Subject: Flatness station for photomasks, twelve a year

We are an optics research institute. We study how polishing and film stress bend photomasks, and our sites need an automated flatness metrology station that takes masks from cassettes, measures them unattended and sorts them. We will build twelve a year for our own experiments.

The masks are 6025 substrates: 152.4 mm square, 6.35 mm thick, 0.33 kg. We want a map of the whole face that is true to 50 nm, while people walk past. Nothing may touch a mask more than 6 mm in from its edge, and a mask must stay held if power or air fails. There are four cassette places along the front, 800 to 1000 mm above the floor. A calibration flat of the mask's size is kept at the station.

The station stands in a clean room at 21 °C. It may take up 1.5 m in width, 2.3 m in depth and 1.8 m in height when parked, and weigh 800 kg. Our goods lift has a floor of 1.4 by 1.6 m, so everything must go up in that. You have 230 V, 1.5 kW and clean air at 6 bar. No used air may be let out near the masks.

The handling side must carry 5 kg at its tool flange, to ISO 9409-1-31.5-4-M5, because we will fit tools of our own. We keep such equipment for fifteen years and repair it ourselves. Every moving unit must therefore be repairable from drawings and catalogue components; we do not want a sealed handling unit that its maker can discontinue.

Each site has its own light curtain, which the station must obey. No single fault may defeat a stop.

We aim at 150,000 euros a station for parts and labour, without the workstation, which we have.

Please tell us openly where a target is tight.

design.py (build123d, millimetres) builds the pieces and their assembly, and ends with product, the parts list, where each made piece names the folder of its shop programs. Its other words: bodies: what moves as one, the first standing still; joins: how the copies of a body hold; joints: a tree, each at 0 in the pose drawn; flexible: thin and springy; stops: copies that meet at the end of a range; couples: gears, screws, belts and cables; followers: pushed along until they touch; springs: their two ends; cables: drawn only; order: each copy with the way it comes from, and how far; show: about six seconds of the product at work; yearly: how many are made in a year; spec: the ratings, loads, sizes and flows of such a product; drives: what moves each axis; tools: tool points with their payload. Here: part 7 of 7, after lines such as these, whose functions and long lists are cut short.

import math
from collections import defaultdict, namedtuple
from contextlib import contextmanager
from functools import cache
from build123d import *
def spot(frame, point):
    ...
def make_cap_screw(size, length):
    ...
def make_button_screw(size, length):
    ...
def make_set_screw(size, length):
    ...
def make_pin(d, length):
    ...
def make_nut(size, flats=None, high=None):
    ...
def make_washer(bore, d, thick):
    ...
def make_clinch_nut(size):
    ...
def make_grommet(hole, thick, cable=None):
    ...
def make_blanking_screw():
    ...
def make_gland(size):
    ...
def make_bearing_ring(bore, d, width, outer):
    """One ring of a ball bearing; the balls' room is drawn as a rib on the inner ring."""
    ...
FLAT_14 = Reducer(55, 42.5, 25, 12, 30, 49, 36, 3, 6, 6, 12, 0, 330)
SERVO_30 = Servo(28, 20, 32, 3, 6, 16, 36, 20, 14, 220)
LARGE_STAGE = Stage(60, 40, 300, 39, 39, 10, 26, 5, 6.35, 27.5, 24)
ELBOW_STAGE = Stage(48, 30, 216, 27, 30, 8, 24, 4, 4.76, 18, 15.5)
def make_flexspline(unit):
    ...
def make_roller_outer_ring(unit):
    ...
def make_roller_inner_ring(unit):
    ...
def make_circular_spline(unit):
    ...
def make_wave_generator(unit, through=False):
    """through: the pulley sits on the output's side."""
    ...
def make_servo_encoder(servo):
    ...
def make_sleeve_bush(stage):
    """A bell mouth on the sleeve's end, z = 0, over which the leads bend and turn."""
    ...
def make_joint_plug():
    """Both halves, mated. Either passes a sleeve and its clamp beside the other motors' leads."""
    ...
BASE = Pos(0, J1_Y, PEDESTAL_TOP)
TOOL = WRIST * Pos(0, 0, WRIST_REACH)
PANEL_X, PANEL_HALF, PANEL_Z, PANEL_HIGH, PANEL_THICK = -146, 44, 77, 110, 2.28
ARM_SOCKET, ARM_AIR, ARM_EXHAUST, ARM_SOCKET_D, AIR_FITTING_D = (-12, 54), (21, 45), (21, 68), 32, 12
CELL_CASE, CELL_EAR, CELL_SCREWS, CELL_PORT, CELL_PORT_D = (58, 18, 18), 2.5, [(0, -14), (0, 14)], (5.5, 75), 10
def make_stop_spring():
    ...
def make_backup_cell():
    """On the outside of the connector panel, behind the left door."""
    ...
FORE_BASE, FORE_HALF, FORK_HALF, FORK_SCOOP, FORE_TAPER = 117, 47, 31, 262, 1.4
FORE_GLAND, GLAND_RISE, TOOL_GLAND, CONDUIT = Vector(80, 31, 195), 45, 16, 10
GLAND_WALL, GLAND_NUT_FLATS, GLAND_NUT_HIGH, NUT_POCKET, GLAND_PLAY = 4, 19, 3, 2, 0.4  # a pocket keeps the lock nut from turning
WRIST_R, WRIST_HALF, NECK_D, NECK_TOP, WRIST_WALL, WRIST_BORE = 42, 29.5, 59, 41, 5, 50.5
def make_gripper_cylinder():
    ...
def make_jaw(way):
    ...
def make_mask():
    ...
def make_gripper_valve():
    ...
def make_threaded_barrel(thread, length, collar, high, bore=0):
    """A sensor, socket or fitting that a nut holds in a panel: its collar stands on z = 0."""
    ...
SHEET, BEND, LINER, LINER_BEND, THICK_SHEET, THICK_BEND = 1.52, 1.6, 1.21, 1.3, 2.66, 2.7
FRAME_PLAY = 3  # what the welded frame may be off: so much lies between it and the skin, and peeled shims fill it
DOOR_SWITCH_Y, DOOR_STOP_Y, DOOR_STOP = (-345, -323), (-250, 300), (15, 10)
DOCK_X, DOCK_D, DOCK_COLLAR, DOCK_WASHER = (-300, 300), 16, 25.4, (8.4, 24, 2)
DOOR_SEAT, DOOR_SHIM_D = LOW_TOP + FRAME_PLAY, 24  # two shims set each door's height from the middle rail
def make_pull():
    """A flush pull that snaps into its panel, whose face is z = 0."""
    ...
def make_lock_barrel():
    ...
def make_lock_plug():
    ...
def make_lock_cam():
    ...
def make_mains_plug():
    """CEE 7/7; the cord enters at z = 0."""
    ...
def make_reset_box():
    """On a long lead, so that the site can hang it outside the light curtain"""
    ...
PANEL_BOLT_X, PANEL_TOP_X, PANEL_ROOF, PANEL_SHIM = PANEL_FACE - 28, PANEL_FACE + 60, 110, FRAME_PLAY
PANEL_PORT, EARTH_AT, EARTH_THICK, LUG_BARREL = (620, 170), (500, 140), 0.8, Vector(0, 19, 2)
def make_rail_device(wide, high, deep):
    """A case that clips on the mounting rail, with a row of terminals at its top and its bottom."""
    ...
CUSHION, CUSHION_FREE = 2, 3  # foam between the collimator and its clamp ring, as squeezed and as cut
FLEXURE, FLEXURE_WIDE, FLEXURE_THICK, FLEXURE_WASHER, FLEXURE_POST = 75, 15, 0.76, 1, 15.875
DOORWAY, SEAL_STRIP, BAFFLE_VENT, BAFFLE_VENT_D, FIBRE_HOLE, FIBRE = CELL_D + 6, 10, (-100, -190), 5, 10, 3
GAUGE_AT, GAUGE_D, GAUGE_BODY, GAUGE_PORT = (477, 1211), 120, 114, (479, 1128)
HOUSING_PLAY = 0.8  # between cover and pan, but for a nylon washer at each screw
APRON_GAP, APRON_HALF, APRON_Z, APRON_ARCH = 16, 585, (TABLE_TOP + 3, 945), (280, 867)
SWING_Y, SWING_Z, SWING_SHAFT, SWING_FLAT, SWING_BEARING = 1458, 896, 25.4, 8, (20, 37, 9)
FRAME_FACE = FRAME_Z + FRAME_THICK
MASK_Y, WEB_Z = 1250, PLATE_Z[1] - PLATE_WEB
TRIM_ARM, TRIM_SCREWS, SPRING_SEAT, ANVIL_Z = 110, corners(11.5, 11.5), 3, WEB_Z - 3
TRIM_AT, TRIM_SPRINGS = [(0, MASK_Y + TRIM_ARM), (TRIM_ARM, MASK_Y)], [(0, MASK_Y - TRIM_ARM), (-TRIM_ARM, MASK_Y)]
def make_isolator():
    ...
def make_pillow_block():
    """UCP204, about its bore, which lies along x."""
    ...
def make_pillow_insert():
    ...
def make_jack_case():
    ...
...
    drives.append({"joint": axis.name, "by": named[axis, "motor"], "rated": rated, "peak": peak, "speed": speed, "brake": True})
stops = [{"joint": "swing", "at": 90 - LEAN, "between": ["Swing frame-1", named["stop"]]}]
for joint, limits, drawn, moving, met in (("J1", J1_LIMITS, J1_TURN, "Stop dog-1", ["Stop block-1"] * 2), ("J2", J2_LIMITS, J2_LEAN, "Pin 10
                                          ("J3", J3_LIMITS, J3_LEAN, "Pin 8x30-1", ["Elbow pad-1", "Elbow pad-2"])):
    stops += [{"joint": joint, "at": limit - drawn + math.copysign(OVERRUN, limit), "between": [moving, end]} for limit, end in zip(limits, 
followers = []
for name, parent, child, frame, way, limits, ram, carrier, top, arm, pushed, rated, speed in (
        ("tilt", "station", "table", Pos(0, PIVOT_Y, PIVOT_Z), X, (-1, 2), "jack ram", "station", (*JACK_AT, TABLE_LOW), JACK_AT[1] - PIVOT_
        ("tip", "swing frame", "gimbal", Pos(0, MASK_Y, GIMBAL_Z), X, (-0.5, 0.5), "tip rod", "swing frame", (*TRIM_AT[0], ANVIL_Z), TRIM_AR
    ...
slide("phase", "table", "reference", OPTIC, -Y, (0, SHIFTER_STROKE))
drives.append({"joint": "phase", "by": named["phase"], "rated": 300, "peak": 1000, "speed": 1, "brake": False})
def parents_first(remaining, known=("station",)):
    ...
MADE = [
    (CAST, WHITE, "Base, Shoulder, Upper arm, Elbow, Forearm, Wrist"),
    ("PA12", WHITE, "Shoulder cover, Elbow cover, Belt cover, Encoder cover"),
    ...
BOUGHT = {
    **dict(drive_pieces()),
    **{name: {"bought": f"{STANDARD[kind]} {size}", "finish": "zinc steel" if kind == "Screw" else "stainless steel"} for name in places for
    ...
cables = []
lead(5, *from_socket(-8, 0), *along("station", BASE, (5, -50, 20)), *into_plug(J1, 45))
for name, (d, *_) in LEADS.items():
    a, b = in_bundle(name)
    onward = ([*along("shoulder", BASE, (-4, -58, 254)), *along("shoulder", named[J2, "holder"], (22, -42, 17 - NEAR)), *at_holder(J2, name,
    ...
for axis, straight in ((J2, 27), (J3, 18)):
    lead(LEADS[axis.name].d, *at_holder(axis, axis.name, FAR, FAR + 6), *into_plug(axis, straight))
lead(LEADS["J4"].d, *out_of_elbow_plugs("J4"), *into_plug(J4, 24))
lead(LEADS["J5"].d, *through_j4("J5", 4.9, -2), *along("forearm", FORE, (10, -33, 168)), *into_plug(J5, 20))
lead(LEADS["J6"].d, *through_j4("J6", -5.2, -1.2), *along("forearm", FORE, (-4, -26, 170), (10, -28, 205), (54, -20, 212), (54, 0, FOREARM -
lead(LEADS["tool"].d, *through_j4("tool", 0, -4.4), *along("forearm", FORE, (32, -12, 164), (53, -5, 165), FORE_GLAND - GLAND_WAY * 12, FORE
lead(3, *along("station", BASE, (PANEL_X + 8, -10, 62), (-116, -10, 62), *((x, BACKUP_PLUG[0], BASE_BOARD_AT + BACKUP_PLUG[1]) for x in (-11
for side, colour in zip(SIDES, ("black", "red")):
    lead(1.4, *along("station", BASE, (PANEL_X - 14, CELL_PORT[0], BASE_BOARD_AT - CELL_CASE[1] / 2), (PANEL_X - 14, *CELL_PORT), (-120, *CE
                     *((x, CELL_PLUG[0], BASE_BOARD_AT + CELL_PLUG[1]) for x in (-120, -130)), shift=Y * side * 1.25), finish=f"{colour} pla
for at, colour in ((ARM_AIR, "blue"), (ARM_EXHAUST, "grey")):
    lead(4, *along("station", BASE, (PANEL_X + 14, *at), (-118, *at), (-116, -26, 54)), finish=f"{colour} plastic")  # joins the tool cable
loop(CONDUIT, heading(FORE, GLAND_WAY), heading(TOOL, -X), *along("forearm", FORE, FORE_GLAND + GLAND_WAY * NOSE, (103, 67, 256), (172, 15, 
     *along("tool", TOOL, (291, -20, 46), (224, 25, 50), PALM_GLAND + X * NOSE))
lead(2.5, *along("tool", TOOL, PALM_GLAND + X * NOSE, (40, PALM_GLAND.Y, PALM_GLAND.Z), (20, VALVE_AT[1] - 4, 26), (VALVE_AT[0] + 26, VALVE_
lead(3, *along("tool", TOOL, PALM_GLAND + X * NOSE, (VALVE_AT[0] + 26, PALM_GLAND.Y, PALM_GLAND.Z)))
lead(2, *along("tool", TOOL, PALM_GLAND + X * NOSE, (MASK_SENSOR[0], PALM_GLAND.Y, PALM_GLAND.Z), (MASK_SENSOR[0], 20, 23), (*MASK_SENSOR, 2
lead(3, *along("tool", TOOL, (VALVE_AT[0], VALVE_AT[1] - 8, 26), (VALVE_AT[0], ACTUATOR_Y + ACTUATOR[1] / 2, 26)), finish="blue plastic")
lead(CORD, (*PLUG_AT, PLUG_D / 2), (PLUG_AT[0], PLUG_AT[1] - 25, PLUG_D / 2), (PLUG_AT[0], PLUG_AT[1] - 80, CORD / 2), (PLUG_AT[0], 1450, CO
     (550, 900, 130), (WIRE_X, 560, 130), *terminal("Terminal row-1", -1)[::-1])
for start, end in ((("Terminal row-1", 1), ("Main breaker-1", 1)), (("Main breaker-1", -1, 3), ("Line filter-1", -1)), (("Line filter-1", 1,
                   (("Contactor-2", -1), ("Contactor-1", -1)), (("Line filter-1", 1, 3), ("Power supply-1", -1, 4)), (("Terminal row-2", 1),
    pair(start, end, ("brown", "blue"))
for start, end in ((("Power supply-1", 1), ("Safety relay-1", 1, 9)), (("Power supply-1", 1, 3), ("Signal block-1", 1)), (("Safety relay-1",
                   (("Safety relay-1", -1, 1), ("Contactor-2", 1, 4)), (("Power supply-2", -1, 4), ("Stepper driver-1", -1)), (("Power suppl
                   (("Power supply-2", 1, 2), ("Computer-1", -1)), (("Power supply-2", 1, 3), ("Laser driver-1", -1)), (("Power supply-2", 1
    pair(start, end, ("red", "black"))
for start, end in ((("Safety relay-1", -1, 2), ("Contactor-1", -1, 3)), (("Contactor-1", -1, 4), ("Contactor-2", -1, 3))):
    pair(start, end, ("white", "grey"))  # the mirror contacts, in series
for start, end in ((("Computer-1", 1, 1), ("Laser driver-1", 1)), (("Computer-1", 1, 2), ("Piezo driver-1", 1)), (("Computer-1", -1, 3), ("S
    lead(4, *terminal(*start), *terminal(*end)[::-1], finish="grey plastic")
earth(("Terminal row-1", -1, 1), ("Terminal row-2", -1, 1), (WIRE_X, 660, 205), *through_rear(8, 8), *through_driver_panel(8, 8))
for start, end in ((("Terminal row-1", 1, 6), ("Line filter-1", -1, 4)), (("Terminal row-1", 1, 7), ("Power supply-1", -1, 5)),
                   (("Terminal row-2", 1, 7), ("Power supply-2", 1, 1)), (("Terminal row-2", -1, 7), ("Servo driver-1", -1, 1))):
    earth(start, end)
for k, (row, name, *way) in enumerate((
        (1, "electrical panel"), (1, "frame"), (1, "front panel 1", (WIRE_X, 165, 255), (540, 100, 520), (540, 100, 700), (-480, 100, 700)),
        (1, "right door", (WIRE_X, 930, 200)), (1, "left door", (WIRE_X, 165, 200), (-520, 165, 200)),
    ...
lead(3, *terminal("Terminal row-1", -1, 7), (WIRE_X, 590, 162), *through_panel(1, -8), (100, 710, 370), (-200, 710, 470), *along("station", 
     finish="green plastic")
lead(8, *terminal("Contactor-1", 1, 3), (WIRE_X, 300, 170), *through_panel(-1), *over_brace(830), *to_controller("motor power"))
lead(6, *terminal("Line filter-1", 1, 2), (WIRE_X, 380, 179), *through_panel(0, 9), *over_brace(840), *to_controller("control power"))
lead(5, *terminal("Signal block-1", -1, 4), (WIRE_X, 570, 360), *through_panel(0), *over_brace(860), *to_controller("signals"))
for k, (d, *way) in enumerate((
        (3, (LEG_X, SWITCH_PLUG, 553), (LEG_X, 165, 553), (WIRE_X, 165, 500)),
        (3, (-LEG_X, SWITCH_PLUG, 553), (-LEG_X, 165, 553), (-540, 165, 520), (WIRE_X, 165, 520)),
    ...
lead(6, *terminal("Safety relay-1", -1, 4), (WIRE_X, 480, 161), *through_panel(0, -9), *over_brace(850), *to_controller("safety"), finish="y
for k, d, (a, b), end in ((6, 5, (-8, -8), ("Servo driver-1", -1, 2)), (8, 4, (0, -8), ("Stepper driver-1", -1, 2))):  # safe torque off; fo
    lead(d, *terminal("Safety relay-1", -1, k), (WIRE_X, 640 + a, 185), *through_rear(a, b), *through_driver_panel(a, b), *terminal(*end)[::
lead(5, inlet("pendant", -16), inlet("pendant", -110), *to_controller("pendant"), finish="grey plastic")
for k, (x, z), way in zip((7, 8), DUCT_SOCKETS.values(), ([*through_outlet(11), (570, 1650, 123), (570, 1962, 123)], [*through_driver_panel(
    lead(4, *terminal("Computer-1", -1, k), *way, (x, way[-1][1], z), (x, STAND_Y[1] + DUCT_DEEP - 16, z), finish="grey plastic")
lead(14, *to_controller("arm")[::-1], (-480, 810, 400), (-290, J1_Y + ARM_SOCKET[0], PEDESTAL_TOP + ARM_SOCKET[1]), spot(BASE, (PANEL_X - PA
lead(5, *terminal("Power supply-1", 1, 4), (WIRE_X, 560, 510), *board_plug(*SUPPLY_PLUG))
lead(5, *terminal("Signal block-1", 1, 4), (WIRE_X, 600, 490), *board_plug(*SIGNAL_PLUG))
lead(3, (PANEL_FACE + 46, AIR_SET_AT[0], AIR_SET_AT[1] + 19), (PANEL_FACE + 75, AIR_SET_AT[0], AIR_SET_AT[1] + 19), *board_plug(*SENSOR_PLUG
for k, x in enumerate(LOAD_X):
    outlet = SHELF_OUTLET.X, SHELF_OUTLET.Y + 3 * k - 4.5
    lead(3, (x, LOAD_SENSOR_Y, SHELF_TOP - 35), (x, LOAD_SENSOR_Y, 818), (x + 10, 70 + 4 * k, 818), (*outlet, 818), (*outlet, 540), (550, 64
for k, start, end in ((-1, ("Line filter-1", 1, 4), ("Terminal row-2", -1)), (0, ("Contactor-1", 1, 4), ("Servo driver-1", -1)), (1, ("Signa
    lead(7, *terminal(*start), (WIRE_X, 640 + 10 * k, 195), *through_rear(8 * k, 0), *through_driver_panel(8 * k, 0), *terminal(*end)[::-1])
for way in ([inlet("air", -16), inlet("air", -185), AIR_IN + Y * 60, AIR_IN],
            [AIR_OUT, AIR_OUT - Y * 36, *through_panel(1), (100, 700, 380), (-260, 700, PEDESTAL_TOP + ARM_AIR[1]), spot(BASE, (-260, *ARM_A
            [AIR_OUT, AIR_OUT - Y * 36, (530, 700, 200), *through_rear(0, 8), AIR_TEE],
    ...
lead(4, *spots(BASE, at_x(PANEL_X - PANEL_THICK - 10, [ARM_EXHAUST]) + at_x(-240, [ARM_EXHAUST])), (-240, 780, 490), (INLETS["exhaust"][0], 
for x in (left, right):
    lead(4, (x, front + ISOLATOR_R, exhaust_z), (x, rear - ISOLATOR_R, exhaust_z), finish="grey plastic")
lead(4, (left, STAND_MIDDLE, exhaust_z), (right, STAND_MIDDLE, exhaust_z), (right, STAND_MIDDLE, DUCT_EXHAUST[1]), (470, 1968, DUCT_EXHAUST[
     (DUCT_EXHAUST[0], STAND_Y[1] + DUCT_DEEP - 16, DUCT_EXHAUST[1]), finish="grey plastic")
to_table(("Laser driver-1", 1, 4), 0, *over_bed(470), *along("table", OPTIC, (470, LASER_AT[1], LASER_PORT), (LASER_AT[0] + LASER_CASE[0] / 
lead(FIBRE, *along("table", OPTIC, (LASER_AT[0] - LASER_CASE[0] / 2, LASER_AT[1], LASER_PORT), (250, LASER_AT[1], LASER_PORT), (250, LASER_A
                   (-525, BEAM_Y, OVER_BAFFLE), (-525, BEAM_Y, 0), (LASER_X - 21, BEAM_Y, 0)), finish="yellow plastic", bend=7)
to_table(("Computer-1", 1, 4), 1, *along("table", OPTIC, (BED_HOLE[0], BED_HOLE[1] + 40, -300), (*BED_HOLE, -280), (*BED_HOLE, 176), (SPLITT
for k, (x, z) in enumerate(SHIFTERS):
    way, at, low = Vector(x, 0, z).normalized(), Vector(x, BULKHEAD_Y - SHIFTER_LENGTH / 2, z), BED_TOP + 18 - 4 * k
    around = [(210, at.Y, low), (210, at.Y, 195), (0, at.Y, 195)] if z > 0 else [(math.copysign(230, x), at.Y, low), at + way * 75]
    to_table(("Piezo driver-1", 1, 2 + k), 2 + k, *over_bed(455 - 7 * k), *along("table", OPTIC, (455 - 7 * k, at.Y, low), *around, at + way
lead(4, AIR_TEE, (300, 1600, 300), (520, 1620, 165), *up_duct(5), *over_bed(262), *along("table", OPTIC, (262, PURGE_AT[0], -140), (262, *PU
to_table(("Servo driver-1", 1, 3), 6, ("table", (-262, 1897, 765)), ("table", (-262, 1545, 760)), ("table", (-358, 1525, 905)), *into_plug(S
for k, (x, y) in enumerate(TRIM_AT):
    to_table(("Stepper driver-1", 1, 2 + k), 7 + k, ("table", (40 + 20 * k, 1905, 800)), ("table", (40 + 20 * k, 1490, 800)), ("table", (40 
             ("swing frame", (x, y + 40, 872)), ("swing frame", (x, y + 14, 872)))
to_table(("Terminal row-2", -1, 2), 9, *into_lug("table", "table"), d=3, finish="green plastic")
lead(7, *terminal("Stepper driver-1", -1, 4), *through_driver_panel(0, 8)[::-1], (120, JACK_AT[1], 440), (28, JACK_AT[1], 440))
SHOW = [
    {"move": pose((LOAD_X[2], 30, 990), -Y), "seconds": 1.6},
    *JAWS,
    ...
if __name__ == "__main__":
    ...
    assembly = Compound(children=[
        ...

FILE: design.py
        *[at * make_servo_encoder(SERVO_30) for at in places["Servo 30 W encoder"]],  # Servo 30 W encoder
        *[at * make_flexspline(FLAT_14) for at in places["Flexspline 14 flat"]],  # Flexspline 14 flat
        *[at * make_roller_outer_ring(FLAT_14) for at in places["Roller outer ring 14 flat"]],  # Roller outer ring 14 flat
        *[at * make_roller_inner_ring(FLAT_14) for at in places["Roller inner ring 14 flat"]],  # Roller inner ring 14 flat
        *[at * make_circular_spline(FLAT_14) for at in places["Circular spline 14 flat"]],  # Circular spline 14 flat
        *[at * make_wave_generator(FLAT_14) for at in places["Wave generator 14 flat"]],  # Wave generator 14 flat
        *[at * make_gripper_valve() for at in places["Gripper valve"]],  # Gripper valve
        *[at * make_gripper_cylinder() for at in places["Gripper cylinder"]],  # Gripper cylinder
        *[at * make_jaw(1) for at in places["Left jaw"]],  # Left jaw
        *[at * make_jaw(-1) for at in places["Right jaw"]],  # Right jaw
        *[at * make_threaded_barrel(8, 10, 11, 8) for at in places["Mask sensor"]],  # Mask sensor
        *[at * make_pull() for at in places["Pull"]],  # Pull
        *[at * make_lock_barrel() for at in places["Lock barrel"]],  # Lock barrel
        *[at * make_lock_plug() for at in places["Lock plug"]],  # Lock plug
        *[at * make_lock_cam() for at in places["Lock cam"]],  # Lock cam
        *[at * make_clinch_nut(4) for at in places["Clinch nut"]],  # Clinch nut
        *[at * make_clinch_nut(4) for at in places["Hard clinch nut"]],  # Hard clinch nut
        *[at * make_threaded_barrel(12, 35, 16, 10) for at in places["Cassette sensor"]],  # Cassette sensor
        *[at * make_isolator() for at in places["Isolator"]],  # Isolator
        *[at * make_pillow_block() for at in places["Pillow block"]],  # Pillow block
        *[at * make_pillow_insert() for at in places["Pillow insert"]],  # Pillow insert
        *[at * make_jack_case() for at in places["Jack case"]],  # Jack case
        *[at * make_jack_ram() for at in places["Jack ram"]],  # Jack ram
        *[at * make_jack_button() for at in places["Jack button"]],  # Jack button
        *[at * make_collimator() for at in places["Collimator"]],  # Collimator
        *[at * make_reference_flat() for at in places["Reference flat"]],  # Reference flat
        *[at * make_shifter_case() for at in places["Shifter case"]],  # Shifter case
        *[at * make_shifter_rod() for at in places["Shifter rod"]],  # Shifter rod
        *[at * make_fold_mirror() for at in places["Fold mirror"]],  # Fold mirror
        *[at * make_splitter() for at in places["Beam splitter"]],  # Beam splitter
        *[at * make_camera() for at in places["Camera"]],  # Camera
        *[at * make_barrel(LENS_D, 24, 14) for at in places["Focusing lens"]],  # Focusing lens
        *[at * make_barrel(LASER_D, 42, 6) for at in places["Fibre launch"]],  # Fibre launch
        *[at * make_laser() for at in places["Laser"]],  # Laser
        *[at * make_purge_filter() for at in places["Purge filter"]],  # Purge filter
        *[at * make_washer(4.5, 8, APRON_GAP) for at in places["Shield spacer"]],  # Shield spacer
        *[at * make_gauge() for at in places["Gauge case"]],  # Gauge case
        *[at * make_gauge_dial() for at in places["Gauge dial"]],  # Gauge dial
        *[at * make_washer(GAUGE_BODY, 126, 6) for at in places["Gauge ring"]],  # Gauge ring
        *[at * make_threaded_barrel(8, 10, 13, 6, 3) for at in places["Gauge port"]],  # Gauge port
        *[at * make_rest_pad() for at in places["Rest pad"]],  # Rest pad
        *[at * make_bearing_ring(*SWING_BEARING, True) for at in places["Swing bearing outer ring"]],  # Swing bearing outer ring
        *[at * make_bearing_ring(*SWING_BEARING, False) for at in places["Swing bearing inner ring"]],  # Swing bearing inner ring
        *[at * make_key() for at in places["Key"]],  # Key
        *[at * make_trim_motor() for at in places["Trim motor"]],  # Trim motor
        *[at * make_push_rod(5, 70) for at in places["Trim rod"]],  # Trim rod
        *[at * make_pin(6, 10) for at in places["Anvil"]],  # Anvil
        *[at * make_mask() for at in places["Calibration flat"]],  # Calibration flat
        *[at * make_handle() for at in places["Handle"]],  # Handle
        *[at * make_rail_device(*RAIL_DEVICES["Computer"][:3]) for at in places["Computer"]],  # Computer
        *[at * make_rail_device(*RAIL_DEVICES["Laser driver"][:3]) for at in places["Laser driver"]],  # Laser driver
        *[at * make_rail_device(*RAIL_DEVICES["Piezo driver"][:3]) for at in places["Piezo driver"]],  # Piezo driver
        *[at * make_rail_device(*RAIL_DEVICES["Stepper driver"][:3]) for at in places["Stepper driver"]],  # Stepper driver
        *[at * make_rail_device(*RAIL_DEVICES["Servo driver"][:3]) for at in places["Servo driver"]],  # Servo driver
        *[at * make_mains_plug() for at in places["Mains plug"]],  # Mains plug
        *[at * make_reset_box() for at in places["Reset button"]],  # Reset button
        *[at * make_backup_cell() for at in places["Backup cell"]],  # Backup cell
        *[at * make_gland(TOOL_GLAND) for at in places["Conduit gland"]],  # Conduit gland
        *[at * make_grommet(CELL_PORT_D, PANEL_THICK) for at in places["Lead grommet"]],  # Lead grommet
        *[at * make_washer(4.5, *DOOR_STOP) for at in places["Door stop"]],  # Door stop
        *[at * make_washer(5.5, 15, PANEL_SHIM) for at in places["Panel shim"]],  # Panel shim
        *[at * make_washer(4.3, 8, EARTH_THICK) for at in places["Hatch washer"]],  # Hatch washer
        *[at * make_washer(*DOCK_WASHER) for at in places["Dock washer"]],  # Dock washer
        *[at * make_washer(5.3, 10, FLEXURE_WASHER) for at in places["Washer M5"]],  # Washer M5
        *[at * make_stop_spring() for at in places["Stop spring"]],  # Stop spring
        *[at * make_sleeve_bush(LARGE_STAGE) for at in places["Large bush"]],  # Large bush
        *[at * make_sleeve_bush(ELBOW_STAGE) for at in places["Small bush"]],  # Small bush
        *[at * make_joint_plug() for at in places["Joint plug"]],  # Joint plug
        *[at * make_joint_plug() for at in places["Air coupler"]],  # Air coupler
        *[at * make_washer(40.1, 43.8, FORK_HALF - WRIST_HALF) for at in places["Wave washer"]],  # Wave washer
        *[at * make_washer(5.5, DOOR_SHIM_D, FRAME_PLAY) for at in places["Door shim"]],  # Door shim
        *[at * make_washer(4.3, 9, HOUSING_PLAY) for at in places["Cover washer"]],  # Cover washer
        *[at * make_washer(4.5, 9, CUSHION) for at in places["Foot spacer"]],  # Foot spacer
        *[at * make_grommet(FIBRE_HOLE, SHEET, FIBRE) for at in places["Fibre grommet"]],  # Fibre grommet
        *[at * make_threaded_barrel(12, 16, 16, 14) for at in places["Pendant socket"]],  # Pendant socket
        *[at * make_threaded_barrel(12, 16, 16, 12) for at in places["Network socket"]],  # Network socket
        *[at * make_threaded_barrel(AIR_FITTING_D, 16, 20, 45, 4.1) for at in places["Exhaust filter"]],  # Exhaust filter
        *[at * make_mask() for at in places["Mask"]],  # Mask
        *[at * make_button_screw(3, 8) for at in places["Button screw M3x8"]],  # Button screw M3x8

        *[at * make_blanking_screw() for at in places["Blanking screw"]],  # Blanking screw
        *[at * make_button_screw(4, 6) for at in places["Button screw M4x6"]],  # Button screw M4x6
        *[at * make_button_screw(4, 8) for at in places["Button screw M4x8"]],  # Button screw M4x8
        *[at * make_button_screw(4, 10) for at in places["Button screw M4x10"]],  # Button screw M4x10
        *[at * make_button_screw(4, 12) for at in places["Button screw M4x12"]],  # Button screw M4x12
        *[at * make_button_screw(4, 25) for at in places["Button screw M4x25"]],  # Button screw M4x25
        *[at * make_button_screw(5, 12) for at in places["Button screw M5x12"]],  # Button screw M5x12
        *[at * make_button_screw(5, 16) for at in places["Button screw M5x16"]],  # Button screw M5x16
        *[at * make_button_screw(6, 30) for at in places["Button screw M6x30"]],  # Button screw M6x30
        *[at * make_nut(3) for at in places["Nut M3"]],  # Nut M3
        *[at * make_nut(5) for at in places["Nut M5"]],  # Nut M5
        *[at * make_nut(8) for at in places["Nut M8"]],  # Nut M8
        *[at * make_nut(8, 13, 4) for at in places["Nut M8x1"]],  # Nut M8x1
        *[at * make_nut(12, 18, 6) for at in places["Nut M12x1"]],  # Nut M12x1
        *[at * make_nut(12, 18, 6) for at in places["Nut M12x1.5"]],  # Nut M12x1.5
        *[at * make_nut(16) for at in places["Nut M16"]],  # Nut M16
        *[at * make_nut(TOOL_GLAND, GLAND_NUT_FLATS, GLAND_NUT_HIGH) for at in places["Nut M16x1.5"]],  # Nut M16x1.5
        *[at * make_nut(19, 22, 4) for at in places["Nut M19x1"]],  # Nut M19x1
        *[at * make_nut(22, 27, 5) for at in places["Nut M22x1.5"]],  # Nut M22x1.5
        *[at * make_washer(ARM_SOCKET_D, 38, 4) for at in places["Nut M32x1"]],  # Nut M32x1
        *[at * make_pin(4, 12) for at in places["Pin 4x12"]],  # Pin 4x12
        *[at * make_pin(4, 20) for at in places["Pin 4x20"]],  # Pin 4x20
        *[at * make_pin(5, 12) for at in places["Pin 5x12"]],  # Pin 5x12
        *[at * make_pin(5, 16) for at in places["Pin 5x16"]],  # Pin 5x16
        *[at * make_pin(5, 20) for at in places["Pin 5x20"]],  # Pin 5x20
        *[at * make_pin(6, 12) for at in places["Pin 6x12"]],  # Pin 6x12
        *[at * make_pin(6, 20) for at in places["Pin 6x20"]],  # Pin 6x20
        *[at * make_pin(8, 20) for at in places["Pin 8x20"]],  # Pin 8x20
        *[at * make_pin(8, 30) for at in places["Pin 8x30"]],  # Pin 8x30
        *[at * make_pin(10, 30) for at in places["Pin 10x30"]],  # Pin 10x30
        *[at * make_cap_screw(2.5, 16) for at in places["Screw M2.5x16"]],  # Screw M2.5x16
        *[at * make_cap_screw(3, 6) for at in places["Screw M3x6"]],  # Screw M3x6
        *[at * make_cap_screw(3, 10) for at in places["Screw M3x10"]],  # Screw M3x10
        *[at * make_cap_screw(3, 12) for at in places["Screw M3x12"]],  # Screw M3x12
        *[at * make_cap_screw(3, 16) for at in places["Screw M3x16"]],  # Screw M3x16
        *[at * make_cap_screw(3, 20) for at in places["Screw M3x20"]],  # Screw M3x20
        *[at * make_cap_screw(3, 25) for at in places["Screw M3x25"]],  # Screw M3x25
        *[at * make_cap_screw(4, 12) for at in places["Screw M4x12"]],  # Screw M4x12
        *[at * make_cap_screw(4, 14) for at in places["Screw M4x14"]],  # Screw M4x14
        *[at * make_cap_screw(4, 16) for at in places["Screw M4x16"]],  # Screw M4x16
        *[at * make_cap_screw(4, 18) for at in places["Screw M4x18"]],  # Screw M4x18
        *[at * make_cap_screw(4, 20) for at in places["Screw M4x20"]],  # Screw M4x20
        *[at * make_cap_screw(4, 30) for at in places["Screw M4x30"]],  # Screw M4x30
        *[at * make_cap_screw(4, 35) for at in places["Screw M4x35"]],  # Screw M4x35
        *[at * make_cap_screw(4, 55) for at in places["Screw M4x55"]],  # Screw M4x55
        *[at * make_cap_screw(5, 12) for at in places["Screw M5x12"]],  # Screw M5x12
        *[at * make_cap_screw(5, 14) for at in places["Screw M5x14"]],  # Screw M5x14
        *[at * make_cap_screw(5, 16) for at in places["Screw M5x16"]],  # Screw M5x16
        *[at * make_cap_screw(5, 20) for at in places["Screw M5x20"]],  # Screw M5x20
        *[at * make_cap_screw(5, 35) for at in places["Screw M5x35"]],  # Screw M5x35
        *[at * make_cap_screw(5, 40) for at in places["Screw M5x40"]],  # Screw M5x40
        *[at * make_cap_screw(5, 100) for at in places["Screw M5x100"]],  # Screw M5x100
        *[at * make_cap_screw(6, 12) for at in places["Screw M6x12"]],  # Screw M6x12
        *[at * make_cap_screw(6, 16) for at in places["Screw M6x16"]],  # Screw M6x16
        *[at * make_cap_screw(6, 20) for at in places["Screw M6x20"]],  # Screw M6x20
        *[at * make_cap_screw(6, 25) for at in places["Screw M6x25"]],  # Screw M6x25
        *[at * make_cap_screw(6, 30) for at in places["Screw M6x30"]],  # Screw M6x30
        *[at * make_cap_screw(8, 20) for at in places["Screw M8x20"]],  # Screw M8x20
        *[at * make_cap_screw(8, 25) for at in places["Screw M8x25"]],  # Screw M8x25
        *[at * make_cap_screw(8, 55) for at in places["Screw M8x55"]],  # Screw M8x55
        *[at * make_cap_screw(8, 60) for at in places["Screw M8x60"]],  # Screw M8x60
        *[at * make_cap_screw(10, 25) for at in places["Screw M10x25"]],  # Screw M10x25
        *[at * make_cap_screw(10, 30) for at in places["Screw M10x30"]],  # Screw M10x30
        *[at * make_cap_screw(10, 60) for at in places["Screw M10x60"]],  # Screw M10x60
        *[at * make_cap_screw(12, 30) for at in places["Screw M12x30"]],  # Screw M12x30
        *[at * make_set_screw(3, 5) for at in places["Set screw M3x5"]],  # Set screw M3x5
        *[at * make_set_screw(4, 10) for at in places["Set screw M4x10"]],  # Set screw M4x10
        *[at * make_set_screw(5, 8) for at in places["Set screw M5x8"]],  # Set screw M5x8
        *[at * make_set_screw(5, 25) for at in places["Set screw M5x25"]],  # Set screw M5x25
        *[at * make_set_screw(8, 50) for at in places["Set screw M8x50"]],  # Set screw M8x50
    ])

product = {
    "name": "Automated photomask flatness station",
    "yearly": 12,
    "pieces": {**{name: {"folder": name.lower().replace(" ", "_"), "material": material, "finish": finish, **({"flexible": True} if name == "Flexure" else {})}
                  for material, finish, names in MADE for name in names.split(", ")}, **BOUGHT},
    "bodies": dict(bodies),
    "joins": joins,
    "joints": parents_first(joints),
    "couples": couples,
    "followers": followers,
    "stops": stops,
    "springs": [{"copy": f"Trim spring-{k}", "from": ["swing frame", [*at, FRAME_FACE - SPRING_SEAT]], "to": ["support plate", [*at, WEB_Z + SPRING_SEAT]]} for k, at in enumerate(TRIM_SPRINGS, 1)],
    "drives": drives,
    "tools": [{"on": "Tool flange-1", "at": rounded(TOOL.position), "payload_kg": 5}],
    # Rails: 230 V 10 A from plug and cord, through Terminal row-1, Main breaker (with its 30 mA trip) and Line filter; 24 V 10 A from each Power supply, which limits its own current.
    # Earth: from Terminal row-1 to Terminal row-2, and from these to the Line filter, both supplies, the Arm controller, the Servo driver, the arm's deck, and a lug on each frame,
    # electrical panel, end panel, side band, well half, door, the side cabinet and the table. Each servo motor has an earth core from its driver.
    # The stop button, each door sensor, the Guard socket and the Pendant socket have a two-channel input each on the Safety relay. The arm has no fence: the site's light curtain goes on the Guard socket,
    # and without it the arm moves only slowly, under the pendant's enabling switch.
    # The relay's outputs carry safe torque off to the Arm controller, the Servo driver and the Stepper driver, and the 24 V of all seven brakes (2 A and 0.3 A, from Power supply-1).
    # A trip takes these away at once, so that the torque goes and the brakes close whatever the DC links hold, and it drops the two contactors, which feed the motor power.
    # It closes again only on the Reset button, and only if both contactors' mirror contacts show them open. Control power comes from ahead of the contactors, so logic and encoders stay on.
    # J1 to J6 (230 V; 4.8, 4.8, 2.7, 1.8, 1.8 and 1.2 A peak; 24 V brakes; encoders): Arm controller, the 14 mm cable, Arm socket, one lead each, through the joint plugs.
    # Backup cell (3.6 V, 0.12 mA, two years without mains): through the Backup board and a pair in each lead to the six encoders; it is changed with the control power on.
    # Gripper valve and Mask sensor (24 V, 0.1 A): Arm controller, through the tool cable and the loop at the wrist. The valve's exhaust goes back the same way, to the Exhaust filter in the rear panel.
    # Cassette sensors and the Air set's pressure switch (24 V): Interface board, then Signal block, which talks to the Arm controller and the Computer.
    # Swing servo (230 V, 2.7 A peak, encoder, brake): Servo driver, its logic on Power supply-2. Jack (3 A) and trim motors (0.7 A), each with encoder and switches in its lead: Stepper driver, 24 V.
    # Laser and its delay line: Laser driver. Piezo actuators (100 V): Piezo driver. Camera: Computer. All run up the duct, with the purge air.
    # Operator: the workstation (a unit of its own, left out) and the site's host reach the Computer by the two Network sockets; the teach pendant reaches the Arm controller by the Pendant socket.
    "cables": cables,
    "order": order,
    "show": SHOW,
    "spec": {"grams": 630000, "volts": 230, "watts": 1500,
             "flows": [{"of": "air", "bar": 6, "in": rounded(inlet("air", 5)), "out": rounded(spot(BASE, (PANEL_X + 8, *ARM_AIR))), "bore": 2.5}]},
}
